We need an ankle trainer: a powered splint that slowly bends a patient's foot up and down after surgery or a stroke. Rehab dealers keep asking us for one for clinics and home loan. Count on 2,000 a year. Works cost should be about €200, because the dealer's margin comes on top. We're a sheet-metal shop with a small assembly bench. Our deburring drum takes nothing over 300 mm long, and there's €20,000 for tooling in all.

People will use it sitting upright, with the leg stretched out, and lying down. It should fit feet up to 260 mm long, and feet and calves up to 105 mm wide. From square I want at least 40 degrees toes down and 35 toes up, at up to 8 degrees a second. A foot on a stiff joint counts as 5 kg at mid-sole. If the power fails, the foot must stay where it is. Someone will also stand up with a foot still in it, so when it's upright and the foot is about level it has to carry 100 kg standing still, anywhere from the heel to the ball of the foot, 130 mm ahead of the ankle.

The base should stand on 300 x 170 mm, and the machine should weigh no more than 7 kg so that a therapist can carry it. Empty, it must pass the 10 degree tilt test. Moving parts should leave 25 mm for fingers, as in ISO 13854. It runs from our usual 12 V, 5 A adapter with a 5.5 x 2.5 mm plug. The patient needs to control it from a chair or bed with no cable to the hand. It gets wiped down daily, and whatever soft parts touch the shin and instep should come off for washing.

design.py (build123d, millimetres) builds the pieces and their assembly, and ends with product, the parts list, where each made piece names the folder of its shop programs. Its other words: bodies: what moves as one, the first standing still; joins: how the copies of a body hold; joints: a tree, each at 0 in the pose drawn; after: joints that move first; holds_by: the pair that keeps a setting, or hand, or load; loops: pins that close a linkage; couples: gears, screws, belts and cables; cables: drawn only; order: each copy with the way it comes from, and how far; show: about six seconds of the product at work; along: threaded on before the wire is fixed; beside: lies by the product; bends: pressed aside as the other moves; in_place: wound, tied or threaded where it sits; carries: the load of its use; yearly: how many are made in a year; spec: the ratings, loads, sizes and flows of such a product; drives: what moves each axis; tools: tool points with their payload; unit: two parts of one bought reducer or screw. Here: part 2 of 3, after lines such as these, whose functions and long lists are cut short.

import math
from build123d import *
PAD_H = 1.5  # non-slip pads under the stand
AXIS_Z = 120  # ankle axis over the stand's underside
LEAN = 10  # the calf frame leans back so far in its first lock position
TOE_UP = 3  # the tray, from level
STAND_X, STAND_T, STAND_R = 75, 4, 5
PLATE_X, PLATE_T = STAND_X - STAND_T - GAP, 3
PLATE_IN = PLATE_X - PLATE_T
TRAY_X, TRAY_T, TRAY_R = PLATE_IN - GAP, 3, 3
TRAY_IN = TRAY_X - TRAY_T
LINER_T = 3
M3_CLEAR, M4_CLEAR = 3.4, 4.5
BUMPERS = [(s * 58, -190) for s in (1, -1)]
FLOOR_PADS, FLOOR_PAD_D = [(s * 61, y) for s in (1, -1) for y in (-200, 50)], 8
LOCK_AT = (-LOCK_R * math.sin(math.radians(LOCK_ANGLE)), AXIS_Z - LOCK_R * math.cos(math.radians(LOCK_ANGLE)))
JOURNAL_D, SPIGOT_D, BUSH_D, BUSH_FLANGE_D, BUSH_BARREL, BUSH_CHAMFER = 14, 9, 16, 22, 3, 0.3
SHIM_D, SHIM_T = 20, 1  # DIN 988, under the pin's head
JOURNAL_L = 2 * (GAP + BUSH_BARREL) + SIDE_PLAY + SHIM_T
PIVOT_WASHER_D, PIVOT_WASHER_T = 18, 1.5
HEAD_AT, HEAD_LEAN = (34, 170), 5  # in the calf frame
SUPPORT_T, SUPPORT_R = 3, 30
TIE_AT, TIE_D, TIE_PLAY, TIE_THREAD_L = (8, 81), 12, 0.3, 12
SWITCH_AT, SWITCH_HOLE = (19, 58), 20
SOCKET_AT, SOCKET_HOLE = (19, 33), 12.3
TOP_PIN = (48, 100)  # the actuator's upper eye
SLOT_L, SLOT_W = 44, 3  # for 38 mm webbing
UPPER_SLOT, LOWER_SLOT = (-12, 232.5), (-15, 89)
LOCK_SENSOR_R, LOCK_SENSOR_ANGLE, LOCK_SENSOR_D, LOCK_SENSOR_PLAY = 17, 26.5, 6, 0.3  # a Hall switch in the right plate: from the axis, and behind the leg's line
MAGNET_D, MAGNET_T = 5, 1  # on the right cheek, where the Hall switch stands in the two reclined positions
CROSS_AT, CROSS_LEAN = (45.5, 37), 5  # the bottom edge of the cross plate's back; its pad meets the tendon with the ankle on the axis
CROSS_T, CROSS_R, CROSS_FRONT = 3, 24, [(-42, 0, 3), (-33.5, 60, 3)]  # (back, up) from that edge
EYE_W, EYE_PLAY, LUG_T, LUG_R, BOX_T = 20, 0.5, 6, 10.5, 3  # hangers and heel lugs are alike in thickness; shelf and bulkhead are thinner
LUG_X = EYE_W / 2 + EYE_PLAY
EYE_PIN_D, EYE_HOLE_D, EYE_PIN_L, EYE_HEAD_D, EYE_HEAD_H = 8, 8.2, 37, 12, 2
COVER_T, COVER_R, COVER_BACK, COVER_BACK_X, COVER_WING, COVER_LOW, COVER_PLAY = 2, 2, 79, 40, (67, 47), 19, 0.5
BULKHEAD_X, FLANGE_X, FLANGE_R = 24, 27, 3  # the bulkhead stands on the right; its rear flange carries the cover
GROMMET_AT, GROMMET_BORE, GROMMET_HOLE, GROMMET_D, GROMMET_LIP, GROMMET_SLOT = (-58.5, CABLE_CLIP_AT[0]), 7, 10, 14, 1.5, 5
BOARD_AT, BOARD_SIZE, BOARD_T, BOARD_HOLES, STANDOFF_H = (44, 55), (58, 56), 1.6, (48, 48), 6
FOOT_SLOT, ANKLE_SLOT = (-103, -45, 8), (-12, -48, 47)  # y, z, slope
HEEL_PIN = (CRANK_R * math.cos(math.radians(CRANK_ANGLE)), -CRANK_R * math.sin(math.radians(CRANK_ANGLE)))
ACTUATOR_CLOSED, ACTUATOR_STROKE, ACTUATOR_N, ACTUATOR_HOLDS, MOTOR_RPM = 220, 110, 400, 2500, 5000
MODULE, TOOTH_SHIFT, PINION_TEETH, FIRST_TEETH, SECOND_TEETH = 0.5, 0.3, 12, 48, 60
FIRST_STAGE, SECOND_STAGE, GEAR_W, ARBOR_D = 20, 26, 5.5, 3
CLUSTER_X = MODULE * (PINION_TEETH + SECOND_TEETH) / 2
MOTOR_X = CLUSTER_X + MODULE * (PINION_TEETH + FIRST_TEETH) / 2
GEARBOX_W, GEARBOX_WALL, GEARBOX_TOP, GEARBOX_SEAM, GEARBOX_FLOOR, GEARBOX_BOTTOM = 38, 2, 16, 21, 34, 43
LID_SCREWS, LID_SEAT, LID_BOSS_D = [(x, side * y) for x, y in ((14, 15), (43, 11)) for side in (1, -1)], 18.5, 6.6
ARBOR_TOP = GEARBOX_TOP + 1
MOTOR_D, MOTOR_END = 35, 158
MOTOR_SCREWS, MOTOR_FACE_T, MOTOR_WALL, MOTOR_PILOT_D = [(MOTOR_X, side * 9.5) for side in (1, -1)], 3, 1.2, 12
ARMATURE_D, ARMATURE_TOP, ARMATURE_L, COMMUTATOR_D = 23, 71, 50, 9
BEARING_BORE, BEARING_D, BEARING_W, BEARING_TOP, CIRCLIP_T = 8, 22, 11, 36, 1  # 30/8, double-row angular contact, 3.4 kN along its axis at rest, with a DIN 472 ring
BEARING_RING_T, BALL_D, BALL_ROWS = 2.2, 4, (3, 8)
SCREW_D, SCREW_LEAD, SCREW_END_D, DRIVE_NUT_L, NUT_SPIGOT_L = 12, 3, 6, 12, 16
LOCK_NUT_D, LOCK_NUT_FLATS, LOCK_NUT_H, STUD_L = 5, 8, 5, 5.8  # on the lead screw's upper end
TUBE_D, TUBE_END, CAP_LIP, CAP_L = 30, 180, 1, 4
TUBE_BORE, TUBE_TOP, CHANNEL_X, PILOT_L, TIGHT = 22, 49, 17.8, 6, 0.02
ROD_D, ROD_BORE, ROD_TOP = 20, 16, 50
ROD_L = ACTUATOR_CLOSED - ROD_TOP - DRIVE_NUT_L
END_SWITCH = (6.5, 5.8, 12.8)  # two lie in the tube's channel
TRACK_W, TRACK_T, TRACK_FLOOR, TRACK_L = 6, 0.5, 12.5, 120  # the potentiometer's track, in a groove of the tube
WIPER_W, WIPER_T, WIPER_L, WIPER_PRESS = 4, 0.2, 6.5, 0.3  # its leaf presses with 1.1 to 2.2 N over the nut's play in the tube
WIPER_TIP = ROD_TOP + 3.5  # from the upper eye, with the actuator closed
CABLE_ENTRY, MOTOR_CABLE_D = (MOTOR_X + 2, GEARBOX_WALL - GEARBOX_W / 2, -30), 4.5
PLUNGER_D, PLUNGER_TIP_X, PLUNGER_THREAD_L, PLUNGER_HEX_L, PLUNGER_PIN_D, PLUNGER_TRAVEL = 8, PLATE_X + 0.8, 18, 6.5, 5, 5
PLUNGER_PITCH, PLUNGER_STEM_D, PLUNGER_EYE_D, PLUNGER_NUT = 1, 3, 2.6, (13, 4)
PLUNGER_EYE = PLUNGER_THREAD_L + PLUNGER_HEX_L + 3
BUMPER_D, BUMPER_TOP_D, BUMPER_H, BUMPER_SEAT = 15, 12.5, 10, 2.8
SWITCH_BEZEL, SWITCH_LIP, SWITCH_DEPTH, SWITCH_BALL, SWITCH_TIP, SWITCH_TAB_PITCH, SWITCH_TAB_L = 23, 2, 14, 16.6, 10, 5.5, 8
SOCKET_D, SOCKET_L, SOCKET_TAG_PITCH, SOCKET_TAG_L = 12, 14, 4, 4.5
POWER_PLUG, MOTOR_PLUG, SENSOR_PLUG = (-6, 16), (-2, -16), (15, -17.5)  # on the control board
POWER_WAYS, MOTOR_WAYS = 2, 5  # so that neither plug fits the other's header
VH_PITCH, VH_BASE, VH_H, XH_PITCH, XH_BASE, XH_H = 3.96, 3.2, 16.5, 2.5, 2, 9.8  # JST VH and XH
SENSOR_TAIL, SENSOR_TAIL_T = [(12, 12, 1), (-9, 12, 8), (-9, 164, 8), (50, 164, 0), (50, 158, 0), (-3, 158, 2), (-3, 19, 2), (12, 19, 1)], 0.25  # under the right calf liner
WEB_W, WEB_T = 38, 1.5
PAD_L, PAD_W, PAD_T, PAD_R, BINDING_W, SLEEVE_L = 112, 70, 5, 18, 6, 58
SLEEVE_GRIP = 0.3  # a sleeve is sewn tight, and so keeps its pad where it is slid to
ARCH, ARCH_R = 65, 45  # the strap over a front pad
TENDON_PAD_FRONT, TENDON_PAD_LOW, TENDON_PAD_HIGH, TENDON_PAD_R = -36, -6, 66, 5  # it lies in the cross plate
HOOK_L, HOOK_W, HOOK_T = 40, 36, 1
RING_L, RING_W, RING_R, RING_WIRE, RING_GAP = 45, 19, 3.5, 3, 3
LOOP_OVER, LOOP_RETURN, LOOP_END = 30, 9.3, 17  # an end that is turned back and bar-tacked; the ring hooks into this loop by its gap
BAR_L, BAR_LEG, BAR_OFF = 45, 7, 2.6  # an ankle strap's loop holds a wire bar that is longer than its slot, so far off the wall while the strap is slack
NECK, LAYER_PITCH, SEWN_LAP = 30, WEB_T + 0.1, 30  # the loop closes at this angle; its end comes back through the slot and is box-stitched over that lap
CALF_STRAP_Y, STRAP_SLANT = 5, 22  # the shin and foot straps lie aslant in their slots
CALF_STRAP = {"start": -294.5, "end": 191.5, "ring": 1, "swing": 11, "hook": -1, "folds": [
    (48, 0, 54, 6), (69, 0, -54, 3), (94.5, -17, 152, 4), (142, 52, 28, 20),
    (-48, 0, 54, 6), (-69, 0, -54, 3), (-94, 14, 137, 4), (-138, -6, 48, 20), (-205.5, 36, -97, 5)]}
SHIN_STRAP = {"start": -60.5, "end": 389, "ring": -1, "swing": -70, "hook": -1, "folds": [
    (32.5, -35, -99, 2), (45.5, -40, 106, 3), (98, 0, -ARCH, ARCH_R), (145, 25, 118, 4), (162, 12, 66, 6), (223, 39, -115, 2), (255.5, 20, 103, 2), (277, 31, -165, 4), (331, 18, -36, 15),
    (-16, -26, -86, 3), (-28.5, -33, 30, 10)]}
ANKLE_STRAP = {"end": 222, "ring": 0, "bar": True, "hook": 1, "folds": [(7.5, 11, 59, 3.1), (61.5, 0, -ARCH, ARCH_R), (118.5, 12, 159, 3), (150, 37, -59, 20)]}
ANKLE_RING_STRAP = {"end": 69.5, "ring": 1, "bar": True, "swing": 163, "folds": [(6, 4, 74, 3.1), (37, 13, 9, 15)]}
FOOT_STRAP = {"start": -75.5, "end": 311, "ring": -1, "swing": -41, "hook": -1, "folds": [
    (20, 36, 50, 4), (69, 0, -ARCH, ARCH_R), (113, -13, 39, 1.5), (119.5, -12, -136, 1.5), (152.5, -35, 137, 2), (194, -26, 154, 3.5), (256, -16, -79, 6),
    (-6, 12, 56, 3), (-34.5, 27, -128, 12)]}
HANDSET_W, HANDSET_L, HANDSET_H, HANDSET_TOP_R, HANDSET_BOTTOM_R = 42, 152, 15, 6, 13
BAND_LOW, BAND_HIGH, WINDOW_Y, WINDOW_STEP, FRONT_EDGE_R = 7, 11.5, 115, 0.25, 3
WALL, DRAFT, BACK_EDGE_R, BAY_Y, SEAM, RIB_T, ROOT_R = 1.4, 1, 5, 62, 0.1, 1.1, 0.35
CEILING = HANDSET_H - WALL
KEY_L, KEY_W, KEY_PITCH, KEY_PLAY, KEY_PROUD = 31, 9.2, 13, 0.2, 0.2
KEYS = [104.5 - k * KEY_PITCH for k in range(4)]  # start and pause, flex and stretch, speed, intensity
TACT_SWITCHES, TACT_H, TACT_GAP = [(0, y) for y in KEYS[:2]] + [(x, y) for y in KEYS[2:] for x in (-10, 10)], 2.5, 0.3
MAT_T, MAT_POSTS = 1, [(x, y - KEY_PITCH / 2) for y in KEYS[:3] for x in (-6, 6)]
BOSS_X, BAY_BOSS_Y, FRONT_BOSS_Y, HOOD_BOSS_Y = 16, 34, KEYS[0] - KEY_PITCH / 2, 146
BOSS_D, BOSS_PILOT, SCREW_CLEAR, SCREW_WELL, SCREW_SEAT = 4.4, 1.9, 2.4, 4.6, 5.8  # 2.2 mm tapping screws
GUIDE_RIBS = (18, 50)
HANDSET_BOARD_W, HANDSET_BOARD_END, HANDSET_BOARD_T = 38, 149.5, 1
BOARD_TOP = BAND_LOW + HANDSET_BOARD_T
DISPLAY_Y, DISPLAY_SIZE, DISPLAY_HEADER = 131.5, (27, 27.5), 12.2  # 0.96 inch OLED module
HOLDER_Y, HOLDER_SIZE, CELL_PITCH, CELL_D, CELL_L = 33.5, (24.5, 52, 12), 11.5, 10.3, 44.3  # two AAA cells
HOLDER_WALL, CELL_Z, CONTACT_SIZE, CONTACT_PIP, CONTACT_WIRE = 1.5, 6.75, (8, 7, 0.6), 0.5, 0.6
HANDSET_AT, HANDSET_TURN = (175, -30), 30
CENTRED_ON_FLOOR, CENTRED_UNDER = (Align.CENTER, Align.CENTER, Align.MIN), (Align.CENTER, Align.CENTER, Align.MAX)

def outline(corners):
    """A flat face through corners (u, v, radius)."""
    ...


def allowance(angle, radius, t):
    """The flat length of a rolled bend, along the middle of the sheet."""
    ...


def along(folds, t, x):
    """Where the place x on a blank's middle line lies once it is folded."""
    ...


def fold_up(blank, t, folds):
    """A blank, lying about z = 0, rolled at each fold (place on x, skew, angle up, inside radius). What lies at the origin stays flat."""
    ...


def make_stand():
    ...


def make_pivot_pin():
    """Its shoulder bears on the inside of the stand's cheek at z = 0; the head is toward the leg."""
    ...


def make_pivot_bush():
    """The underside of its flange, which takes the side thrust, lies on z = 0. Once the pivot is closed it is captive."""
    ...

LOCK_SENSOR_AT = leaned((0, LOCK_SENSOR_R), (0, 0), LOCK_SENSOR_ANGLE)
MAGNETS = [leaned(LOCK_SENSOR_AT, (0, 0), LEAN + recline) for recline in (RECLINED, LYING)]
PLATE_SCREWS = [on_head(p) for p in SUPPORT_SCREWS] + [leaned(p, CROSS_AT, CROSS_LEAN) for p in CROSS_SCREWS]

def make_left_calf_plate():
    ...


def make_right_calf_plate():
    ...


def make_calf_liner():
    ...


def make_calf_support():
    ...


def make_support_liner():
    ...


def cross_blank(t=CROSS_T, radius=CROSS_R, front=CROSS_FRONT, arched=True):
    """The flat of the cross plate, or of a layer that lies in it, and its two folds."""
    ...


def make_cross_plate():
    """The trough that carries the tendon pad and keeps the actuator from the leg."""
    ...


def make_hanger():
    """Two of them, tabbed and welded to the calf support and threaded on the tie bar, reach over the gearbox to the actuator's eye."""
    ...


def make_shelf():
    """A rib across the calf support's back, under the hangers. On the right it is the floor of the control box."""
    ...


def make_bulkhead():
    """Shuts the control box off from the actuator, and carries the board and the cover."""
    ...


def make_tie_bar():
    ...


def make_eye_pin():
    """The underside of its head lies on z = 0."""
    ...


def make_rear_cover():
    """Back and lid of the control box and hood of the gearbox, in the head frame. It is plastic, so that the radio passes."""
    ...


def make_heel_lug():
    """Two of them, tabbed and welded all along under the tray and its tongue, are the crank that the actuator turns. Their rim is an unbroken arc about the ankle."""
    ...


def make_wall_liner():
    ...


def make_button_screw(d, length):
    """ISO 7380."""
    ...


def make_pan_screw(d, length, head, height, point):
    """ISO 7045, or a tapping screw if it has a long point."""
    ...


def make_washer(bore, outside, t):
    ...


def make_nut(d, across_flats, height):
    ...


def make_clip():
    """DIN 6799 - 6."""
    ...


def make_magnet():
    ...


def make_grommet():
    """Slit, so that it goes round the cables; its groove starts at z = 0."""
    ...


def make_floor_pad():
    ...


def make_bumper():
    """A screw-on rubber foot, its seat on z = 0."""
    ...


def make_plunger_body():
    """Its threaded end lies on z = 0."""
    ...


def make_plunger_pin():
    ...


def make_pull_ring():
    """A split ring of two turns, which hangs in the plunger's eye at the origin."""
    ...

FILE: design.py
def make_lock_sensor():
    """A potted Hall switch that stands through the plate from z = 0, on its flat tail."""
    with BuildPart() as sensor:
        extrude(outline(SENSOR_TAIL), SENSOR_TAIL_T)
        with Locations(LOCK_SENSOR_AT):
            Cylinder(LOCK_SENSOR_D / 2, PLATE_T - SENSOR_TAIL_T, align=CENTRED_UNDER)
        chamfer(sensor.edges().group_by(Axis.Z)[0], 0.3)
    return sensor.part


def make_switch_body():
    """The panel's front lies on z = 0."""
    r = SWITCH_HOLE / 2 - 0.15
    with BuildPart() as body:
        Cylinder(SWITCH_BEZEL / 2, SWITCH_LIP, align=CENTRED_ON_FLOOR)
        fillet(body.edges().group_by(Axis.Z)[-1], SWITCH_LIP / 2)
        Cylinder(r, SWITCH_DEPTH, align=CENTRED_UNDER)
        for side in (1, -1):
            wing = [(r - 1, -PLATE_T), (r + 0.1, -PLATE_T), (r + 0.7, -PLATE_T - 0.4), (r - 0.2, 1 - SWITCH_DEPTH), (r - 1, 1 - SWITCH_DEPTH)]
            extrude(Plane.XZ * outline([(side * x, z, 0) for x, z in wing]), 2, both=True)  # sprung catch
        Sphere(SWITCH_BALL / 2 + 0.2, mode=Mode.SUBTRACT)
        with Locations(*[(0, k * SWITCH_TAB_PITCH, -SWITCH_DEPTH) for k in (-1, 0, 1)]):
            Box(4.8, 0.8, SWITCH_TAB_L, align=CENTRED_UNDER)
    return body.part


def make_switch_rocker():
    r = SWITCH_BALL / 2
    with BuildPart() as rocker:
        Sphere(r)
        rise = r * math.tan(math.radians(SWITCH_TIP))
        side = outline([(-r, -r / 2, 0), (r, -r / 2, 0), (r, SWITCH_LIP + rise, 0), (0, SWITCH_LIP, 0), (-r, SWITCH_LIP + rise, 0)])
        extrude(Rot(SWITCH_TIP, 0, 0) * (Plane.YZ * side), r, both=True, mode=Mode.INTERSECT)
    return rocker.part


def make_socket_body():
    """Barrel socket for a 5.5 x 2.5 plug; the panel's front lies on z = 0."""
    with BuildPart() as body:
        Cylinder(SOCKET_D / 2, SOCKET_L, align=CENTRED_UNDER)
        Cylinder(13.8 / 2, 2, align=CENTRED_ON_FLOOR)
        chamfer(body.edges().group_by(Axis.Z)[-1], 0.5)
        with Locations((0, 0, 2)):
            Hole(6.3 / 2, 10)
        with Locations((0, 0, -8)):
            Cylinder(2.45 / 2, 9, align=CENTRED_ON_FLOOR)
        with Locations(*[(0, k * SOCKET_TAG_PITCH, -SOCKET_L) for k in (-1, 0, 1)]):
            Box(2.2, 0.4, SOCKET_TAG_L, align=CENTRED_UNDER)
    return body.part


def make_standoff():
    with BuildPart() as standoff:
        with BuildSketch():
            RegularPolygon(5.5 / 2, 6, major_radius=False, rotation=30)
        extrude(amount=STANDOFF_H)
        Cylinder(3 / 2, BOX_T, align=CENTRED_UNDER)  # M3
        with Locations((0, 0, STANDOFF_H)):
            Hole(3 / 2, 4.5)  # M3
    return standoff.part


def make_vh_header(ways):
    """JST B2P-VH or B5P-VH: a post in each way, and the wall that keys and latches the plug."""
    span = (ways - 1) * VH_PITCH
    with BuildPart() as header:
        Box(ways * VH_PITCH, 6.8, VH_BASE, align=CENTRED_ON_FLOOR)
        with Locations((0, 4)):
            Box(span + 1.5, 1.4, 9.4, align=CENTRED_ON_FLOOR)
            Box(span + 1.5, 2, VH_BASE, align=CENTRED_ON_FLOOR)
        with GridLocations(VH_PITCH, 0, ways, 1):
            Cylinder(0.65, 10.9, align=CENTRED_ON_FLOOR)
            Cylinder(0.65, 3.7, align=CENTRED_UNDER)
    return header.part


def make_vh_plug(ways):
    """JST VHR-2N or VHR-5N, as it sits on its header."""
    with BuildPart() as plug:
        with Locations((0, 0, VH_BASE)):
            Box(ways * VH_PITCH, 6.4, VH_H - VH_BASE, align=CENTRED_ON_FLOOR)
        with Locations((0, 4.2, 10)):
            Box(4, 2.4, 4, align=CENTRED_ON_FLOOR)  # thumb latch
        with GridLocations(VH_PITCH, 0, ways, 1):
            Cylinder(0.65, 11.5, align=CENTRED_ON_FLOOR, mode=Mode.SUBTRACT)
    return plug.part


def xh_mouth(oversize=0):
    with BuildSketch(Plane.XY.offset(XH_BASE), mode=Mode.PRIVATE) as mouth:
        Rectangle(2 * XH_PITCH + 3.2 + oversize, 4.1 + oversize)
        with Locations((-XH_PITCH, -2), (XH_PITCH, -2)):
            Rectangle(0.8, 1.75)  # keys
    return mouth.sketch


def make_xh_header():
    """JST B3B-XH."""
    with BuildPart() as header:
        Box(2 * XH_PITCH + 4.9, 5.75, 7, align=CENTRED_ON_FLOOR)
        extrude(xh_mouth(), XH_H, mode=Mode.SUBTRACT)
    return header.part


def make_xh_plug():
    """JST XHP-3, as it sits in its header."""
    with BuildPart() as plug:
        extrude(xh_mouth(TIGHT), XH_H - XH_BASE)
    return plug.part


def make_control_board():
    with BuildPart() as board:
        with BuildSketch():
            RectangleRounded(*BOARD_SIZE, 2)
            with GridLocations(*BOARD_HOLES, 2, 2):
                Circle(3.2 / 2, mode=Mode.SUBTRACT)
            for at, ways in ((POWER_PLUG, POWER_WAYS), (MOTOR_PLUG, MOTOR_WAYS)):
                with Locations(at):
                    with GridLocations(VH_PITCH, 0, ways, 1):
                        Circle(1.7 / 2, mode=Mode.SUBTRACT)
        extrude(amount=BOARD_T)
    return board.part


# ---------------------------------------------------------------- Bought actuator; its upper pin runs along x through the origin
def down(depth):
    return Plane.XY.offset(-depth)


def gearbox_plan(hollow=False):
    with BuildSketch(mode=Mode.PRIVATE) as plan:
        with Locations((MOTOR_X / 2, 0)):
            SlotCenterToCenter(MOTOR_X, GEARBOX_W - 2 * GEARBOX_WALL * hollow)
        if hollow:
            with Locations(*LID_SCREWS):
                Circle(LID_BOSS_D / 2, mode=Mode.SUBTRACT)
    return plan.sketch


def tube_plan(lip=0):
    """Round, with a channel for the end switches on the side away from the motor."""
    with BuildSketch(mode=Mode.PRIVATE) as plan:
        Circle(TUBE_D / 2 + lip)
        RectangleRounded(GEARBOX_W / 2 + lip, END_SWITCH[1] + 4 + 2 * lip, 2, align=(Align.MAX, Align.CENTER))
    return plan.sketch


def gear(teeth):
    """Involute teeth of 20 degrees. On x a pinion has a tooth, and a wheel a gap."""
    pressure, shift = math.radians(20), TOOTH_SHIFT if teeth == PINION_TEETH else -TOOTH_SHIFT
    pitch = MODULE * teeth / 2
    base, root, tip = pitch * math.cos(pressure), pitch - MODULE * (1.25 - shift), pitch + MODULE * (1 + shift)

    def flank(r, side):
        roll = math.acos(min(base / r, 1))
        half = (1.5 + 2 * shift * math.tan(pressure)) / teeth + math.tan(pressure) - pressure - math.tan(roll) + roll
        return r * math.cos(half), side * r * math.sin(half)

    foot = max(base, root)
    with BuildSketch(mode=Mode.PRIVATE) as tooth:
        with BuildLine():
            for side in (1, -1):
                ThreePointArc(*[flank(r, side) for r in (foot, (foot + tip) / 2, tip)])
            Line(flank(tip, 1), flank(tip, -1))
            Polyline(flank(foot, 1), (root / 2, 0), flank(foot, -1))
        make_face()
    with BuildSketch(mode=Mode.PRIVATE) as wheel:
        Circle(root)
        with PolarLocations(0, teeth, start_angle=0 if shift > 0 else 180 / teeth):
            add(tooth.sketch)
    return wheel.sketch


def make_actuator_lid():
    with BuildPart() as lid:
        extrude(down(GEARBOX_SEAM) * gearbox_plan(), GEARBOX_SEAM - GEARBOX_TOP)
        fillet(lid.edges().group_by(Axis.Z)[-1], 1)
        extrude(down(GEARBOX_SEAM) * gearbox_plan(hollow=True), GEARBOX_SEAM - FIRST_STAGE + 0.3, mode=Mode.SUBTRACT)
        with BuildSketch(Plane.YZ):
            Circle(EYE_W / 2)
            Rectangle(EYE_W, GEARBOX_TOP, align=(Align.CENTER, Align.MAX))
            Circle(EYE_HOLE_D / 2, mode=Mode.SUBTRACT)
        extrude(amount=EYE_W / 2, both=True)
        with Locations(*[(x, y, -GEARBOX_TOP) for x, y in LID_SCREWS]):
            CounterBoreHole(M3_CLEAR / 2, 3, LID_SEAT - GEARBOX_TOP, GEARBOX_SEAM - GEARBOX_TOP)
        with Locations((0, 0, -LID_SEAT)):
            Cylinder(SCREW_D / 2, PILOT_L, align=CENTRED_UNDER, mode=Mode.SUBTRACT)  # room over the lock nut
        with Locations((CLUSTER_X, 0, -ARBOR_TOP)):
            Cylinder(ARBOR_D / 2 + TIGHT, PILOT_L, align=CENTRED_UNDER, mode=Mode.SUBTRACT)
    return lid.part


def make_actuator_case():
    """Gear case and outer tube."""
    with BuildPart() as case:
        extrude(down(GEARBOX_BOTTOM) * gearbox_plan(), GEARBOX_BOTTOM - GEARBOX_SEAM)
        extrude(down(TUBE_END) * tube_plan(), TUBE_END - GEARBOX_BOTTOM)
        extrude(down(GEARBOX_FLOOR) * gearbox_plan(hollow=True), GEARBOX_FLOOR - GEARBOX_SEAM, mode=Mode.SUBTRACT)
        with BuildSketch(down(TUBE_END)):
            Circle(TUBE_BORE / 2)
            Rectangle(CHANNEL_X, END_SWITCH[1] - TIGHT, align=(Align.MAX, Align.CENTER))
            Rectangle(TRACK_W + 0.5, TRACK_FLOOR, align=(Align.CENTER, Align.MIN))
        extrude(amount=TUBE_END - TUBE_TOP, mode=Mode.SUBTRACT)
        with Locations((0, 0, -TUBE_TOP)):
            Cylinder(BEARING_D / 2, TUBE_TOP - BEARING_TOP, align=CENTRED_ON_FLOOR, mode=Mode.SUBTRACT)  # the bearing's seat: its shoulder takes the push
            Cylinder(BEARING_D / 2 - BEARING_RING_T, TUBE_TOP - GEARBOX_FLOOR, align=CENTRED_ON_FLOOR, mode=Mode.SUBTRACT)
        with Locations((0, 0, -BEARING_TOP - BEARING_W)):
            Cylinder(BEARING_D / 2 + 0.5, CIRCLIP_T, align=CENTRED_UNDER, mode=Mode.SUBTRACT)
        with Locations(down(GEARBOX_FLOOR)):
            for places, d, depth in (([(CLUSTER_X, 0)], ARBOR_D + 2 * TIGHT, PILOT_L), ([(MOTOR_X, 0)], MOTOR_PILOT_D + 0.05, 10), (MOTOR_SCREWS, M3_CLEAR, 10)):
                with Locations(*places):
                    Cylinder(d / 2, depth, align=CENTRED_UNDER, mode=Mode.SUBTRACT)
        with Locations(*[(x, y, -GEARBOX_SEAM) for x, y in LID_SCREWS]):
            Cylinder(3 / 2, 10, align=CENTRED_UNDER, mode=Mode.SUBTRACT)  # M3
        with Locations(CABLE_ENTRY):
            Cylinder(MOTOR_CABLE_D / 2, 3 * GEARBOX_WALL, rotation=(90, 0, 0), mode=Mode.SUBTRACT)
    return case.part


def make_actuator_motor():
    """The can with its two magnets, brushes and plain bearings."""
    inside = MOTOR_D / 2 - MOTOR_WALL
    with BuildPart() as motor:
        with Locations((MOTOR_X, 0, -GEARBOX_BOTTOM)):
            Cylinder(MOTOR_D / 2, MOTOR_END - GEARBOX_BOTTOM, align=CENTRED_UNDER)
            fillet(motor.edges().group_by(Axis.Z)[0], 1.5)
            Cylinder(MOTOR_PILOT_D / 2, PILOT_L, align=CENTRED_ON_FLOOR)
        with Locations((MOTOR_X, 0, -MOTOR_END)):
            Cylinder(MOTOR_PILOT_D / 2, 2, align=CENTRED_UNDER)
        with Locations((MOTOR_X, 0, -GEARBOX_BOTTOM - MOTOR_FACE_T)):
            Cylinder(inside, MOTOR_END - GEARBOX_BOTTOM - 2 * MOTOR_FACE_T, align=CENTRED_UNDER, mode=Mode.SUBTRACT)
        for top, length, width, bore in ((ARMATURE_TOP, ARMATURE_L, ARMATURE_D + 4, ARMATURE_D + 1), (GEARBOX_BOTTOM + 8, 5, 4, COMMUTATOR_D + 0.1)):
            with BuildSketch(down(top)):
                with Locations((MOTOR_X, 0)):
                    Circle(inside + MOTOR_WALL / 2)
                    Rectangle(MOTOR_D, width, mode=Mode.INTERSECT)
                    Circle(bore / 2, mode=Mode.SUBTRACT)
            extrude(amount=-length)
        with Locations((MOTOR_X, 0, -MOTOR_END - 1)):
            Cylinder(ARBOR_D / 2 + TIGHT, MOTOR_END, align=CENTRED_ON_FLOOR, mode=Mode.SUBTRACT)
        with Locations(*[(x, y, -GEARBOX_BOTTOM) for x, y in MOTOR_SCREWS]):
            Cylinder(3 / 2, MOTOR_FACE_T, align=CENTRED_UNDER, mode=Mode.SUBTRACT)  # M3
    return motor.part


def make_actuator_armature():
    """Shaft, slotted stack, end windings, commutator and pinion, about z."""
    with BuildPart() as armature:
        with BuildSketch(down(ARMATURE_TOP)):
            Circle(ARMATURE_D / 2)
            with PolarLocations(ARMATURE_D / 2, 7):
                Rectangle(4, 1.8, mode=Mode.SUBTRACT)
        extrude(amount=-ARMATURE_L)
        with Locations((0, 0, -ARMATURE_TOP - ARMATURE_L / 2)):
            Cylinder(ARMATURE_D / 2 - 2.5, ARMATURE_L + 10)
        fillet(armature.edges().group_by(Axis.Z)[0] + armature.edges().group_by(Axis.Z)[-1], 3)
        with Locations((0, 0, -GEARBOX_BOTTOM - MOTOR_FACE_T - 0.1)):
            Cylinder(COMMUTATOR_D / 2, ARMATURE_TOP - GEARBOX_BOTTOM, align=CENTRED_UNDER)
        with Locations((0, 0, -FIRST_STAGE)):
            Cylinder(ARBOR_D / 2, MOTOR_END + 0.9 - FIRST_STAGE, align=CENTRED_UNDER)
        extrude(down(FIRST_STAGE + GEAR_W) * gear(PINION_TEETH), GEAR_W, dir=(0, 0, 1))
    return armature.part


def make_actuator_cluster():
    """The first wheel and the second pinion on one arbor, about z."""
    with BuildPart() as cluster:
        extrude(down(FIRST_STAGE + GEAR_W) * gear(FIRST_TEETH), GEAR_W, dir=(0, 0, 1))
        extrude(down(FIRST_STAGE + GEAR_W) * gear(PINION_TEETH), GEARBOX_FLOOR - FIRST_STAGE - GEAR_W - 0.1, dir=(0, 0, -1))
        with Locations((0, 0, -ARBOR_TOP - 0.2)):
            Cylinder(ARBOR_D / 2, GEARBOX_FLOOR + PILOT_L - ARBOR_TOP - 0.7, align=CENTRED_UNDER)
    return cluster.part


def screw_journal(play):
    """The lead screw's end in its wheel, with the flat that drives it."""
    with BuildSketch(down(SECOND_STAGE), mode=Mode.PRIVATE) as journal:
        Circle((SCREW_END_D + play) / 2)
        with Locations((SCREW_END_D / 2, 0)):
            Rectangle(0.8 - play, SCREW_END_D, mode=Mode.SUBTRACT)
    return journal.sketch


def make_actuator_wheel():
    with BuildPart() as wheel:
        extrude(down(SECOND_STAGE) * gear(SECOND_TEETH), GEAR_W, dir=(0, 0, -1))
        with Locations((0, 0, -SECOND_STAGE)):
            Cylinder(SCREW_D / 2 - 0.5, BEARING_TOP - SECOND_STAGE, align=CENTRED_UNDER)
        extrude(screw_journal(TIGHT), SECOND_STAGE - BEARING_TOP, mode=Mode.SUBTRACT)
    return wheel.part

def make_actuator_screw():
    """Tr12 x 3, which locks itself in its acetal nut. Its shoulder takes the push; a lock nut clamps wheel and bearing against it, and takes the pull."""
    with BuildPart() as screw:
        extrude(screw_journal(0), SECOND_STAGE - BEARING_TOP)
        with Locations((0, 0, -SECOND_STAGE)):
            Cylinder(LOCK_NUT_D / 2, STUD_L, align=CENTRED_ON_FLOOR)  # M5
        with Locations((0, 0, -BEARING_TOP)):
            Cylinder(BEARING_BORE / 2, BEARING_W, align=CENTRED_UNDER)
        with Locations((0, 0, -BEARING_TOP - BEARING_W)):
            Cylinder(SCREW_D / 2, TUBE_END - BEARING_TOP - BEARING_W, align=CENTRED_UNDER)
        chamfer(screw.edges().group_by(Axis.Z)[0], SCREW_LEAD / 2)
    return screw.part


def make_bearing_inner_ring():
    with BuildPart() as ring:
        Cylinder(BEARING_BORE / 2 + BEARING_RING_T, BEARING_W, align=CENTRED_ON_FLOOR)
        with Locations(*[(0, 0, z) for z in BALL_ROWS]):
            Torus((BEARING_BORE + BEARING_D) / 4, BALL_D / 2)
        Hole(BEARING_BORE / 2)
    return ring.part


def make_bearing_outer_ring():
    """Its raceways take the screw's thrust both ways."""
    with BuildPart() as ring:
        Cylinder(BEARING_D / 2, BEARING_W, align=CENTRED_ON_FLOOR)
        Hole(BEARING_D / 2 - BEARING_RING_T)
        with Locations(*[(0, 0, z) for z in BALL_ROWS]):
            Torus((BEARING_BORE + BEARING_D) / 4, BALL_D / 2 + TIGHT, mode=Mode.SUBTRACT)
    return ring.part


WIPER_SEAT = TUBE_BORE / 2 - 1


def make_actuator_nut():
    """Slides in the tube, works the end switches and carries the wiper; it is screwed into the rod, whose lower pin lies at the origin. Its nine turns bear 5.5 MPa at the holding force."""
    with BuildPart() as nut:
        with Locations((0, 0, ROD_L + DRIVE_NUT_L)):
            Cylinder(TUBE_BORE / 2 - 0.1, DRIVE_NUT_L, align=CENTRED_UNDER)
            chamfer(nut.edges().filter_by(GeomType.CIRCLE), 0.8)
            Cylinder(ROD_BORE / 2, DRIVE_NUT_L + NUT_SPIGOT_L, align=CENTRED_UNDER)  # M16 x 1
            Hole(SCREW_D / 2 + 0.05)
        with Locations((0, WIPER_SEAT, ROD_L)):
            Box(WIPER_W + 0.2, 2, DRIVE_NUT_L, align=(Align.CENTER, Align.MIN, Align.MIN), mode=Mode.SUBTRACT)
    return nut.part


def make_angle_sensor():
    """The potentiometer's track, from whose reading the controller works out the ankle's angle."""
    with BuildPart() as track:
        with Locations((0, TRACK_FLOOR, -ROD_TOP)):
            Box(TRACK_W, TRACK_T, TRACK_L, align=(Align.CENTER, Align.MAX, Align.MAX))
    return track.part


def make_sensor_wiper():
    """A leaf on the nut, drawn as bent before it is fitted: the track presses its tip back."""
    tip, rise = ACTUATOR_CLOSED - WIPER_TIP, TRACK_FLOOR - TRACK_T + WIPER_PRESS - WIPER_T
    back = [(WIPER_SEAT, ROD_L), (WIPER_SEAT, tip - math.sqrt(WIPER_L ** 2 - (rise - WIPER_SEAT) ** 2)), (rise, tip), (rise - 0.6, tip + 1.2)]
    with BuildPart() as wiper:
        extrude(Plane.YZ * outline([(y, z, 0) for y, z in back] + [(y + WIPER_T, z, 0) for y, z in reversed(back)]), WIPER_W / 2, both=True)
    return wiper.part


def make_actuator_rod():
    """A tube with a solid, round-ended eye; the lower pin runs along x through the origin."""
    with BuildPart() as rod:
        Sphere(ROD_D / 2)
        Cylinder(ROD_D / 2, ROD_L, align=CENTRED_ON_FLOOR)
        with Locations((0, 0, ROD_L)):
            Hole(ROD_BORE / 2, ROD_L - ROD_D)
        Cylinder(EYE_HOLE_D / 2, 2 * ROD_D, rotation=(0, 90, 0), mode=Mode.SUBTRACT)
    return rod.part


def make_actuator_cap():
    """Closes the tube, guides the rod and wipes it."""
    with BuildPart() as cap:
        extrude(down(TUBE_END + CAP_L) * tube_plan(CAP_LIP), CAP_L)
        chamfer(cap.edges().group_by(Axis.Z)[0], 1)
        with Locations((0, 0, -TUBE_END)):
            Cylinder(TUBE_BORE / 2 + TIGHT, PILOT_L, align=CENTRED_ON_FLOOR)
        Hole(ROD_D / 2 + 0.05, 2 * TUBE_END)
    return cap.part


def make_end_switch():
    """Its pin stands out along x; the nut comes from below and reaches it at the origin."""
    with BuildPart() as switch:
        with Locations((-CHANNEL_X, 0, ROD_TOP - TUBE_TOP)):
            Box(*END_SWITCH, align=(Align.MIN, Align.CENTER, Align.MAX))
        with Locations((END_SWITCH[0] - CHANNEL_X, 0, 0)):
            Box(0.9, 3, ROD_TOP - TUBE_TOP, align=(Align.MIN, Align.CENTER, Align.MIN))
    return switch.part


# ---------------------------------------------------------------- Straps and pads
def with_loop(end, folds, way):
    """Adds the two folds that turn a strap's end back round its ring; the loop's middle lies at end."""
    return folds + [(end, 0, -180 - LOOP_OVER, RING_WIRE / 2), (end + way * LOOP_RETURN, 0, LOOP_OVER, WEB_T)]


def with_bar(folds):
    """Adds the folds that take a strap's start round its bar, back through the slot and up inside its first fold; and gives where the blank then starts."""
    mid, neck = (RING_WIRE + WEB_T) / 2, math.radians(NECK)
    flat = (mid - LAYER_PITCH / 2 - 2 * mid * (1 - math.cos(neck))) / math.sin(neck)
    opens = 2 * mid * math.sin(neck) + flat * math.cos(neck) - TRAY_T - BAR_OFF
    turn, bulb = allowance(NECK, RING_WIRE / 2, WEB_T), allowance(180 + 2 * NECK, RING_WIRE / 2, WEB_T)
    middle = opens - turn - flat - bulb / 2
    at, skew, angle, radius = folds[0]
    shorter = (allowance(angle, radius, WEB_T) - allowance(angle, radius - LAYER_PITCH, WEB_T)) / math.cos(math.radians(skew))
    loop = [(opens - turn / 2, 0, -NECK, RING_WIRE / 2), (middle, 0, 180 + 2 * NECK, RING_WIRE / 2), (2 * middle - opens + turn / 2, 0, -NECK, RING_WIRE / 2)]
    return folds + loop + [(2 * middle - at + shorter / 2, -skew, -angle, radius - LAYER_PITCH)], 2 * middle - opens - SEWN_LAP


def strap_blank(strap):
    """The flat of a strap, and its folds. At the origin it lies in its slot, or on the middle of its pad."""
    start, end, folds = strap.get("start"), strap["end"], strap["folds"]
    if strap.get("bar"):
        folds, start = with_bar(folds)
    if strap["ring"] > 0:
        folds, end = with_loop(end, folds, 1), end + LOOP_END
    if strap["ring"] < 0:
        folds, start = with_loop(start, folds, -1), start - LOOP_END
    return outline([(start, -WEB_W / 2, 1), (end, -WEB_W / 2, 1), (end, WEB_W / 2, 1), (start, WEB_W / 2, 1)]), folds


def soft_piece(blank, folds, t):
    with BuildPart() as piece:
        add(fold_up(blank, t, folds))
    return piece.part


def make_calf_strap():
    return soft_piece(*strap_blank(CALF_STRAP), WEB_T)


def make_shin_strap():
    return soft_piece(*strap_blank(SHIN_STRAP), WEB_T)


def make_ankle_strap():
    return soft_piece(*strap_blank(ANKLE_STRAP), WEB_T)


def make_ankle_ring_strap():
    return soft_piece(*strap_blank(ANKLE_RING_STRAP), WEB_T)


def make_foot_strap():
    return soft_piece(*strap_blank(FOOT_STRAP), WEB_T)


PAD_Z, SLEEVE_Z = -(WEB_T + PAD_T) / 2, WEB_T - SLEEVE_GRIP  # middles of a pad and of its sleeve, from the middle of the strap
PAD_END = (PAD_L - allowance(ARCH, ARCH_R - PAD_T, PAD_T)) / 2  # straight beyond the arch


def pad_layer(t, z, arched):
    """Middle, length and folds of a layer of a pad that lies z above its strap. The origin is 1 mm before the arch."""
    if not arched:
        return 0, PAD_L, []
    radius = ARCH_R + z + (WEB_T - t) / 2
    arch = allowance(ARCH, radius, t)
    return 1 + arch / 2, arch + 2 * PAD_END, [(1 + arch / 2, 0, -ARCH, radius)]


def pad_blank(arched):
    middle, length, folds = pad_layer(PAD_T, PAD_Z, arched)
    with BuildSketch(mode=Mode.PRIVATE) as blank:
        with Locations((middle, 0)):
            RectangleRounded(length, PAD_W, PAD_R)
    return blank.face(), folds


def binding_blank(arched):
    """Binds one long edge of a pad, up to the strap."""
    middle, length, folds = pad_layer(WEB_T, 0, arched)
    with BuildSketch(mode=Mode.PRIVATE) as blank:
        with Locations((middle, 0)):
            RectangleRounded(length, PAD_W, PAD_R)
            RectangleRounded(length - 2 * BINDING_W, PAD_W - 2 * BINDING_W, PAD_R - BINDING_W, mode=Mode.SUBTRACT)
        split(bisect_by=Plane.ZX.offset(WEB_W / 2 + 2))
    return blank.face(), folds


def sleeve_blank(arched):
    """Loop fleece, sewn to both bindings. The strap slides between it and the pad, which so comes off to be washed."""
    middle, _, folds = pad_layer(WEB_T, SLEEVE_Z, arched)
    with BuildSketch(mode=Mode.PRIVATE) as blank:
        with Locations((middle, 0)):
            RectangleRounded(SLEEVE_L, PAD_W - 2, 1)
    return blank.face(), folds


def make_calf_pad():
    return soft_piece(*pad_blank(arched=False), PAD_T)


def make_calf_pad_binding():
    return soft_piece(*binding_blank(arched=False), WEB_T)


def make_calf_pad_sleeve():
    return soft_piece(*sleeve_blank(arched=False), WEB_T)


def make_front_pad():
    return soft_piece(*pad_blank(arched=True), PAD_T)


def make_front_pad_binding():
    return soft_piece(*binding_blank(arched=True), WEB_T)


def make_front_pad_sleeve():
    return soft_piece(*sleeve_blank(arched=True), WEB_T)


def tendon_pad_blank():
    return cross_blank(PAD_T, CROSS_R - PAD_T, [(TENDON_PAD_FRONT, up, TENDON_PAD_R) for up in (TENDON_PAD_LOW, TENDON_PAD_HIGH)], arched=False)


def tendon_binding_blank():
    """Binds the upper or the lower edge of the tendon pad."""
    return cross_blank(WEB_T, CROSS_R - PAD_T - WEB_T, [(TENDON_PAD_FRONT + 2, side * BINDING_W / 2, 2) for side in (-1, 1)], arched=False)


def make_tendon_pad():
    return soft_piece(*tendon_pad_blank(), PAD_T)


def make_tendon_pad_binding():
    return soft_piece(*tendon_binding_blank(), WEB_T)


def make_hook_tab():
    with BuildPart() as tab:
        with BuildSketch():
            RectangleRounded(HOOK_L, HOOK_W, 3)
        extrude(amount=HOOK_T)
    return tab.part


def make_strap_ring():
    """The side that hangs in the strap's loop lies along y, its gap at the origin."""
    with BuildPart() as ring:
        with BuildLine() as path:
            FilletPolyline((0, RING_GAP / 2), (0, RING_L / 2), (RING_W, RING_L / 2), (RING_W, -RING_L / 2), (0, -RING_L / 2), (0, -RING_GAP / 2), radius=RING_R)
        with BuildSketch(Plane((0, RING_GAP / 2, 0), z_dir=(0, 1, 0))):
            Circle(RING_WIRE / 2)
        sweep(path=path.line)
    return ring.part


def make_strap_bar():
    """Lies along y in an ankle strap's loop, outside the tray's wall. Its turned ends keep it in the loop."""
    with BuildPart() as bar:
        with BuildLine() as path:
            FilletPolyline((BAR_LEG, -BAR_L / 2), (0, -BAR_L / 2), (0, BAR_L / 2), (BAR_LEG, BAR_L / 2), radius=RING_R)
        with BuildSketch(Plane((BAR_LEG, -BAR_L / 2, 0), z_dir=(-1, 0, 0))):
            Circle(RING_WIRE / 2)
        sweep(path=path.line)
    return bar.part


# ---------------------------------------------------------------- Handset
def handset_slab(inset, end, edge):
    """The handset's outline, drawn with draft from the parting to the height end, where its edge is rounded."""
    x, low, high = HANDSET_W / 2 - inset, inset, HANDSET_L - inset
    plan = outline([(-x, low, HANDSET_BOTTOM_R - inset), (x, low, HANDSET_BOTTOM_R - inset), (x, high, HANDSET_TOP_R - inset), (-x, high, HANDSET_TOP_R - inset)])
    with BuildPart(mode=Mode.PRIVATE) as slab:
        extrude(Plane.XY.offset(BAND_LOW) * (plan if end > BAND_LOW else -plan), abs(end - BAND_LOW), taper=DRAFT)
        fillet(slab.edges().group_by(Axis.Z)[-1 if end > BAND_LOW else 0], edge - inset)
    return slab.part


def back_slab(hollow=False):
    return handset_slab(WALL, WALL, BACK_EDGE_R) if hollow else handset_slab(0, 0, BACK_EDGE_R)


def front_slab(hollow=False):
    return handset_slab(WALL, CEILING, FRONT_EDGE_R) if hollow else handset_slab(0, HANDSET_H, FRONT_EDGE_R)


def cross_cut(y, z, way, lean):
    """A plane across the handset that faces along way (+1 or -1 in y) and leans by the draft toward lean (+1 or -1 in z)."""
    return Plane((0, y, z), z_dir=(0, way, lean * math.tan(math.radians(DRAFT))))


def pairs(*heights):
    return [(side * BOSS_X, y) for y in heights for side in (1, -1)]


def roots(shell):
    """The inside corners of a moulding."""
    normals = {}
    for face in shell.faces():
        for edge in face.edges():
            normals.setdefault(edge, []).append(face.normal_at(edge @ 0.5))
    return [edge for edge, sides in normals.items() if sides[0].get_angle(sides[-1]) > 45 and shell.is_inside(edge @ 0.5 + (sides[0] - sides[-1]) * 0.05)]


def screw_wells(places):
    """The pockets in the back that take the screws' heads, with their through holes."""
    with BuildPart(mode=Mode.PRIVATE) as wells:
        with BuildSketch(Plane.XY.offset(SCREW_SEAT)):
            with Locations(*places):
                Circle(SCREW_WELL / 2)
        extrude(amount=-SCREW_SEAT, taper=-DRAFT / 2)
        fillet(wells.edges().group_by(Axis.Z)[-1], 0.2)
        with Locations(*[(x, y, BAND_LOW) for x, y in places]):
            Cylinder(SCREW_CLEAR / 2, BAND_LOW - SCREW_SEAT, align=CENTRED_UNDER)
    return wells.part


def back_shell(heights):
    """The whole white back with a tower for each screw, before it is divided."""
    tower = SCREW_WELL + 2 * (BAND_LOW - SCREW_SEAT)
    with BuildPart(mode=Mode.PRIVATE) as shell:
        with BuildSketch(Plane.XY.offset(BAND_LOW)):
            with Locations(*[(x + math.copysign(tower, x), y) for x, y in pairs(*heights)]):
                SlotCenterToCenter(2 * tower, tower)
            if HOOD_BOSS_Y in heights:
                with Locations(*[(x + math.copysign(tower / 2, x), HOOD_BOSS_Y + tower / 2) for x, y in pairs(HOOD_BOSS_Y)]):
                    Rectangle(2 * tower, tower)
        extrude(amount=-BAND_LOW, taper=-DRAFT / 2)
        add(back_slab(), mode=Mode.INTERSECT)
        add(back_slab() - back_slab(hollow=True))
        add(screw_wells(pairs(*heights)), mode=Mode.SUBTRACT)
    return shell.part


def guide_ribs(rim, root, tip):
    """Short ribs on a shell's side walls that stand beyond its rim, inside the black band."""
    inside = HANDSET_W / 2 - WALL - 0.2
    way = math.copysign(1, tip - rim)
    side = [(inside - 2, root), (inside - 1.8, tip), (inside - 0.3, tip), (inside, tip - way * 0.4), (inside, rim), (inside + 0.8, rim), (inside + 0.4, rim - way * 0.6 * abs(root - rim)), (inside - 1, root)]
    with BuildPart(mode=Mode.PRIVATE) as ribs:
        for y in GUIDE_RIBS:
            for s in (1, -1):
                extrude(Plane.XZ.offset(-y) * outline([(s * x, z, 0) for x, z in side]), RIB_T / 2, both=True)
    return ribs.part


def make_handset_back():
    """Its end wall and spine carry the board under the keys."""
    with BuildPart() as back:
        with BuildSketch(Plane.XY.offset(BAND_LOW)):
            with Locations((0, BAY_Y)):
                Rectangle(HANDSET_W, 2 * WALL)
                Rectangle(RIB_T, KEYS[0] + KEY_W / 2 - BAY_Y, align=(Align.CENTER, Align.MIN))
        extrude(amount=-BAND_LOW, taper=-DRAFT / 2)
        add(back_slab(), mode=Mode.INTERSECT)
        add(back_shell((FRONT_BOSS_Y, HOOD_BOSS_Y)))
        split(bisect_by=cross_cut(BAY_Y, BAND_LOW, -1, -1), keep=Keep.BOTTOM)
        fillet(roots(back.part), ROOT_R)
    return back.part


def make_battery_cover():
    with BuildPart() as cover:
        add(back_shell((BAY_BOSS_Y,)))
        split(bisect_by=cross_cut(BAY_Y - SEAM, BAND_LOW, 1, -1), keep=Keep.BOTTOM)
        fillet(roots(cover.part), ROOT_R)
    return cover.part


def screw_bosses(places, end):
    """Bosses that hang from the ceiling down to the height end."""
    with BuildPart(mode=Mode.PRIVATE) as bosses:
        with BuildSketch(Plane.XY.offset(end)):
            with Locations(*places):
                Circle(BOSS_D / 2)
        extrude(amount=CEILING - end + WALL / 4, taper=-DRAFT / 2)
        with BuildSketch(Plane.XY.offset(end)):
            with Locations(*places):
                Circle(BOSS_PILOT / 2)
        extrude(amount=CEILING - end + WALL / 4, taper=DRAFT / 2, mode=Mode.SUBTRACT)
    return bosses.part


def make_handset_frame():
    """The dark band between the white shells and the window over the display, in one piece."""
    with BuildPart() as frame:
        add(front_slab())
        add(front_slab(hollow=True), mode=Mode.SUBTRACT)
        add(screw_bosses(pairs(HOOD_BOSS_Y), BOARD_TOP))
        fillet(roots(frame.part), ROOT_R)
        rim = front_slab() - handset_slab(WINDOW_STEP, HANDSET_H, FRONT_EDGE_R + WINDOW_STEP)
        add(rim.split(Plane.XY.offset(BAND_HIGH)), mode=Mode.SUBTRACT)  # the window stands back from the band
        opening = [(-1, BAND_HIGH, 0), (WINDOW_Y, BAND_HIGH, 0), (WINDOW_Y + HANDSET_H * math.tan(math.radians(DRAFT)), BAND_HIGH + HANDSET_H, 0), (-1, BAND_HIGH + HANDSET_H, 0)]
        extrude(Plane.YZ * outline(opening), HANDSET_W, both=True, mode=Mode.SUBTRACT)
    return frame.part


def make_handset_front():
    with BuildPart() as front:
        add(front_slab())
        add(front_slab(hollow=True), mode=Mode.SUBTRACT)
        split(bisect_by=Plane.XY.offset(BAND_HIGH))
        split(bisect_by=cross_cut(WINDOW_Y - SEAM, BAND_HIGH, 1, 1), keep=Keep.BOTTOM)
        with BuildSketch(Plane.XY.offset(CEILING)):
            with Locations(*[(0, y) for y in KEYS]):
                SlotOverall(KEY_L, KEY_W)
        extrude(amount=WALL, mode=Mode.SUBTRACT)
        add(screw_bosses(pairs(FRONT_BOSS_Y), BOARD_TOP))
        add(screw_bosses(pairs(BAY_BOSS_Y), BAND_LOW))
        fillet(roots(front.part), ROOT_R)
        add(guide_ribs(BAND_HIGH, CEILING + WALL / 4, BAND_HIGH - 1.2))
    return front.part


def make_key_mat():
    """Four keys on one web, which stands on the board; the lower two rock."""
    web = CEILING - MAT_T
    with BuildPart() as mat:
        with BuildSketch(Plane.XY.offset(web)):
            with Locations((0, (KEYS[0] + KEYS[-1]) / 2)):
                RectangleRounded(KEY_L + 3, KEYS[0] - KEYS[-1] + KEY_W + 2, 4)
            with Locations(*[(x + math.copysign(1, x), y) for x, y in pairs(FRONT_BOSS_Y)]):
                SlotCenterToCenter(2, BOSS_D + 1.2, mode=Mode.SUBTRACT)
        extrude(amount=MAT_T)
        with BuildSketch(Plane.XY.offset(CEILING)):
            with Locations(*[(0, y) for y in KEYS]):
                SlotOverall(KEY_L - 2 * KEY_PLAY, KEY_W - 2 * KEY_PLAY)
        extrude(amount=WALL + KEY_PROUD, taper=DRAFT)
        fillet(mat.edges().group_by(Axis.Z)[-1], 0.4)
        for places, end in ((TACT_SWITCHES, BOARD_TOP + TACT_H + TACT_GAP), (MAT_POSTS, BOARD_TOP)):
            with BuildSketch(Plane.XY.offset(web)):
                with Locations(*places):
                    Circle(1.4)
            extrude(amount=end - web, taper=2 * DRAFT)
    return mat.part


def make_handset_board():
    with BuildPart() as board:
        with BuildSketch():
            with Locations((0, (BAY_Y + HANDSET_BOARD_END) / 2)):
                RectangleRounded(HANDSET_BOARD_W, HANDSET_BOARD_END - BAY_Y, 3.5)
            with Locations(*pairs(FRONT_BOSS_Y, HOOD_BOSS_Y)):
                Circle(SCREW_CLEAR / 2, mode=Mode.SUBTRACT)
        extrude(amount=HANDSET_BOARD_T)
    return board.part


def make_display():
    """OLED module on its four-pin header, with a foam rest at the other end."""
    with BuildPart() as display:
        with Locations((0, DISPLAY_HEADER), (0, -DISPLAY_HEADER)):
            Box(10.2, 2.5, 2.5, align=CENTRED_ON_FLOOR)
        with Locations((0, 0, 2.5)):
            Box(*DISPLAY_SIZE, 1.2, align=CENTRED_ON_FLOOR)
            Box(26.7, 19.3, 2.8, align=CENTRED_ON_FLOOR)
    return display.part


BAY_L = HOLDER_SIZE[1] - 2 * HOLDER_WALL
SPRING_ROOM = BAY_L - CELL_L - CONTACT_PIP
CELL_PLACES = [Pos(side * CELL_PITCH / 2, 0, CELL_Z) * Rot(side * 90, 0, 0) for side in (1, -1)]  # in the holder, plus toward z
MINUS_ENDS, PLUS_ENDS = ([place * Rot(turn, 0, 0) * Pos(0, 0, -BAY_L / 2) for place in CELL_PLACES] for turn in (0, 180))


def make_battery_holder():
    width, length, height = HOLDER_SIZE
    with BuildPart() as holder:
        Box(width, length, height, align=CENTRED_ON_FLOOR)
        fillet(holder.edges().filter_by(Axis.Z), 1)
        with Locations((0, 0, HOLDER_WALL)):
            Box(width - 2.2, length - 2 * HOLDER_WALL, height, align=CENTRED_ON_FLOOR, mode=Mode.SUBTRACT)
            Box(1.2, length - 2 * HOLDER_WALL, 3, align=CENTRED_ON_FLOOR)
        with Locations((0, 0, height)):
            Box(2 * width, length / 2, height, mode=Mode.SUBTRACT)  # room for fingers
        with Locations(*MINUS_ENDS, *PLUS_ENDS):
            Box(*CONTACT_SIZE, align=CENTRED_UNDER, mode=Mode.SUBTRACT)
    return holder.part


def make_battery_contacts():
    coil = Helix(pitch=SPRING_ROOM / 3, height=SPRING_ROOM, radius=3, cone_angle=-22)
    with BuildPart() as spring:
        with BuildSketch(Plane(coil @ 0, z_dir=coil % 0)):
            Circle(CONTACT_WIRE / 2)
        sweep(path=coil, is_frenet=True)
    with BuildPart() as contacts:
        with Locations(*MINUS_ENDS, *PLUS_ENDS):
            Box(*CONTACT_SIZE, align=CENTRED_UNDER)
        with Locations(*PLUS_ENDS):
            Cylinder(1.7, CONTACT_PIP, align=CENTRED_ON_FLOOR)
        with Locations(*MINUS_ENDS):
            add(spring.part)
    return contacts.part


def make_cell():
    with BuildPart() as cell:
        Cylinder(CELL_D / 2, CELL_L - 1.2, align=CENTRED_ON_FLOOR)
        fillet(cell.edges().filter_by(GeomType.CIRCLE), 0.45)
        Cylinder(3.7 / 2, CELL_L, align=CENTRED_ON_FLOOR)
    return cell.part


# ---------------------------------------------------------------- Places
STAND = Pos(0, 0, PAD_H)
PIVOT = STAND * Pos(0, 0, AXIS_Z)
CALF = PIVOT * Rot(-LEAN, 0, 0)
TRAY = PIVOT * Rot(-TOE_UP, 0, 0)
HEAD = CALF * Pos(0, *HEAD_AT) * Rot(-HEAD_LEAN, 0, 0)
SIDE, UPRIGHT, FLIP = Plane.YZ.location, Rot(90, 0, 0), Rot(180, 0, 0)
CROSS = CALF * Pos(0, *CROSS_AT) * Rot(-CROSS_LEAN, 0, 0) * UPRIGHT
BOARD = HEAD * Plane((-BULKHEAD_X - STANDOFF_H, *BOARD_AT), x_dir=(0, -1, 0), z_dir=(-1, 0, 0)).location
UPPER_EYE, LOWER_EYE = (HEAD * Pos(0, *TOP_PIN)).position, (TRAY * Pos(0, *HEEL_PIN)).position
ACTUATOR = Plane(UPPER_EYE, x_dir=(1, 0, 0), z_dir=UPPER_EYE - LOWER_EYE).location
EYES_APART = (UPPER_EYE - LOWER_EYE).length
HANDSET = Pos(*HANDSET_AT) * Rot(0, 0, HANDSET_TURN) * UPRIGHT
HOLDER = HANDSET * Pos(0, HOLDER_Y, CEILING) * FLIP
SIDES = (1, -1)  # left, right


def outward(side, x, at=(0, 0)):
    """A place on the left (1) or the right (-1), x from the middle, whose z points away from the leg."""
    return Pos(side * x, *at) * Rot(0, side * 90, 0)


def in_slot(frame, side, x, y, z, slope):
    """Where a strap lies in a slot, running in from that side."""
    return frame * Plane((side * x, y, z), x_dir=(-side, 0, 0), z_dir=(0, -math.sin(math.radians(slope)), math.cos(math.radians(slope)))).location


SWITCH, SOCKET = HEAD * outward(-1, PLATE_X, SWITCH_AT), HEAD * outward(-1, PLATE_X, SOCKET_AT)
PLUNGERS = [STAND * outward(side, PLUNGER_TIP_X, LOCK_AT) for side in SIDES]
CALF_STRAP_AT = CALF * Pos(0, CALF_STRAP_Y, UPPER_SLOT[1] - (SLOT_L - SLOT_W - WEB_W) / 2 - 1) * UPRIGHT  # it hangs on the slots' lower ends
SHIN_STRAP_AT = in_slot(CALF, 1, PLATE_IN, *LOWER_SLOT, 90) * Rot(0, 0, -STRAP_SLANT)
ANKLE_SLOTS = [in_slot(TRAY, side, TRAY_IN, *ANKLE_SLOT) for side in SIDES]
ANKLE_RING_STRAP_AT, ANKLE_STRAP_AT = (slot * Pos(0, 0, -LAYER_PITCH / 2) for slot in ANKLE_SLOTS)
FOOT_STRAP_AT = in_slot(TRAY, 1, TRAY_IN, *FOOT_SLOT) * Rot(0, 0, STRAP_SLANT)
PADDED = [(SHIN_STRAP_AT, SHIN_STRAP), (ANKLE_STRAP_AT, ANKLE_STRAP), (FOOT_STRAP_AT, FOOT_STRAP)]
RINGED = [(CALF_STRAP_AT, CALF_STRAP), (SHIN_STRAP_AT, SHIN_STRAP), (ANKLE_RING_STRAP_AT, ANKLE_RING_STRAP), (FOOT_STRAP_AT, FOOT_STRAP)]


def pad_places(place, strap):
    """The two ends of a front pad's arch, each with x along the arch."""
    at, half = next(fold[0] for fold in strap["folds"] if fold[3] == ARCH_R), allowance(ARCH, ARCH_R, WEB_T) / 2
    return [place * along(strap["folds"], WEB_T, at + k * (half + 1)) * Rot(0, 0, 90 + 90 * k) for k in (-1, 1)]


def ring_place(place, strap):
    way, loop = strap["ring"], allowance(180 + LOOP_OVER, RING_WIRE / 2, WEB_T)
    before = strap["end" if way > 0 else "start"] - way * loop / 2
    return place * along(strap["folds"], WEB_T, before) * Pos(0, 0, -(RING_WIRE + WEB_T) / 2) * Rot(0, 0, 90 - 90 * way) * Rot(0, -strap["swing"], 0)


def hook_place(place, strap):
    middle = strap["start"] + HOOK_L / 2 + 1 if strap["ring"] > 0 else strap["end"] - HOOK_L / 2 - 1
    return place * along(strap["folds"], WEB_T, middle) * Rot(90 - 90 * strap["hook"], 0, 0) * Pos(0, 0, WEB_T / 2)


if __name__ == "__main__":
    pivot_pin, bush, hanger, tendon_binding = make_pivot_pin(), make_pivot_bush(), make_hanger(), make_tendon_pad_binding()
    calf_liner, wall_liner, heel_lug, eye_pin, clip = make_calf_liner(), make_wall_liner(), make_heel_lug(), make_eye_pin(), make_clip()
    pivot_screw, frame_screw, tie_screw, short_screw = make_button_screw(5, 10), make_button_screw(3, 6), make_button_screw(4, 10), make_button_screw(3, 5)
    pan_screw, case_screw = make_pan_screw(3, 6, 5.6, 2.4, 0.36), make_pan_screw(2.2, 6.5, 4.2, 1.83, 1.76)
    pivot_washer, plunger_nut = make_washer(5.3, PIVOT_WASHER_D, PIVOT_WASHER_T), make_nut(PLUNGER_D, *PLUNGER_NUT)
    plunger_body, plunger_pin, pull_ring, standoff = make_plunger_body(), make_plunger_pin(), make_pull_ring(), make_standoff()
    floor_pad, bumper, bumper_washer = make_floor_pad(), make_bumper(), make_washer(3.3, 8.4, 1)
    front_pad, front_binding, front_sleeve, calf_binding = make_front_pad(), make_front_pad_binding(), make_front_pad_sleeve(), make_calf_pad_binding()
    strap_ring, strap_bar, hook_tab, cell = make_strap_ring(), make_strap_bar(), make_hook_tab(), make_cell()
    shim, magnet = make_washer(JOURNAL_D, SHIM_D, SHIM_T), make_magnet()
    gearbox_screw, end_switch, bearing = make_pan_screw(3, 12, 5.6, 2.4, 0.36), make_end_switch(), ACTUATOR * Pos(0, 0, -BEARING_TOP - BEARING_W)

    eyes = [HEAD * outward(-1, -LUG_X - LUG_T, TOP_PIN), TRAY * outward(-1, -LUG_X - LUG_T, HEEL_PIN)]
    bumpers = [STAND * Pos(x, y, STAND_T) for x, y in BUMPERS]

    assembly = Compound(children=[
        STAND * make_stand(),  # Stand-1
        *[STAND * Pos(x, y) * floor_pad for x, y in FLOOR_PADS],  # Floor pad
        *[place * FLIP * bumper for place in bumpers],  # Bumper
        *[place * Pos(0, 0, BUMPER_SEAT - 1) * bumper_washer for place in bumpers],  # Bumper washer
        *[place * Pos(0, 0, BUMPER_SEAT) * pan_screw for place in bumpers],  # Bumper screw
        *[PIVOT * outward(side, STAND_X - STAND_T) * pivot_pin for side in SIDES],  # Pivot pin
        *[PIVOT * outward(side, STAND_X - STAND_T - JOURNAL_L) * shim for side in SIDES],  # Pivot shim
        *[PIVOT * outward(side, STAND_X) * pivot_washer for side in SIDES],  # Pivot washer
        *[PIVOT * outward(side, STAND_X + PIVOT_WASHER_T) * pivot_screw for side in SIDES],  # Pivot screw
        *[PIVOT * outward(side, x) * bush for x in (PLATE_X, TRAY_X) for side in SIDES],  # Pivot bush
        *[place * plunger_body for place in PLUNGERS],  # Plunger body
        *[place * plunger_pin for place in PLUNGERS],  # Plunger pin
        *[place * Pos(0, 0, PLUNGER_EYE) * Rot(0, tilt, 0) * pull_ring for place, tilt in zip(PLUNGERS, (0, -90))],  # Pull ring
        *[STAND * outward(side, STAND_X, LOCK_AT) * plunger_nut for side in SIDES],  # Plunger nut
        *[PIVOT * outward(-1, STAND_X - STAND_T - MAGNET_T, at) * magnet for at in MAGNETS],  # Lock magnet

        CALF * Pos(PLATE_IN, 0, 0) * SIDE * make_left_calf_plate(),  # Left calf plate-1
        CALF * Pos(-PLATE_X, 0, 0) * SIDE * make_right_calf_plate(),  # Right calf plate-1
        *[CALF * Pos(x, 0, 0) * SIDE * calf_liner for x in (PLATE_IN - LINER_T, -PLATE_IN)],  # Calf liner
        HEAD * UPRIGHT * Pos(0, 0, SUPPORT_T / 2) * make_calf_support(),  # Calf support-1
        HEAD * UPRIGHT * Pos(0, 0, SUPPORT_T + LINER_T / 2) * make_support_liner(),  # Support liner-1
        CROSS * Pos(0, 0, CROSS_T / 2) * make_cross_plate(),  # Cross plate-1
        *[CALF * outward(side, PLATE_X, at) * frame_screw for side in SIDES for at in PLATE_SCREWS],  # Frame screw
        HEAD * Pos(LUG_X, 0, 0) * SIDE * hanger,  # Left hanger-1
        HEAD * Pos(-LUG_X - LUG_T, 0, 0) * SIDE * hanger,  # Right hanger-1
        HEAD * Pos(0, 0, COVER_LOW) * make_shelf(),  # Shelf-1
        HEAD * Pos(-BULKHEAD_X, 0, 0) * SIDE * make_bulkhead(),  # Bulkhead-1
        HEAD * Pos(*GROMMET_AT, COVER_LOW) * make_grommet(),  # Grommet-1
        HEAD * outward(1, 0, TIE_AT) * make_tie_bar(),  # Tie bar-1
        *[HEAD * outward(side, PLATE_X, TIE_AT) * tie_screw for side in SIDES],  # Tie screw
        HEAD * make_rear_cover(),  # Rear cover-1
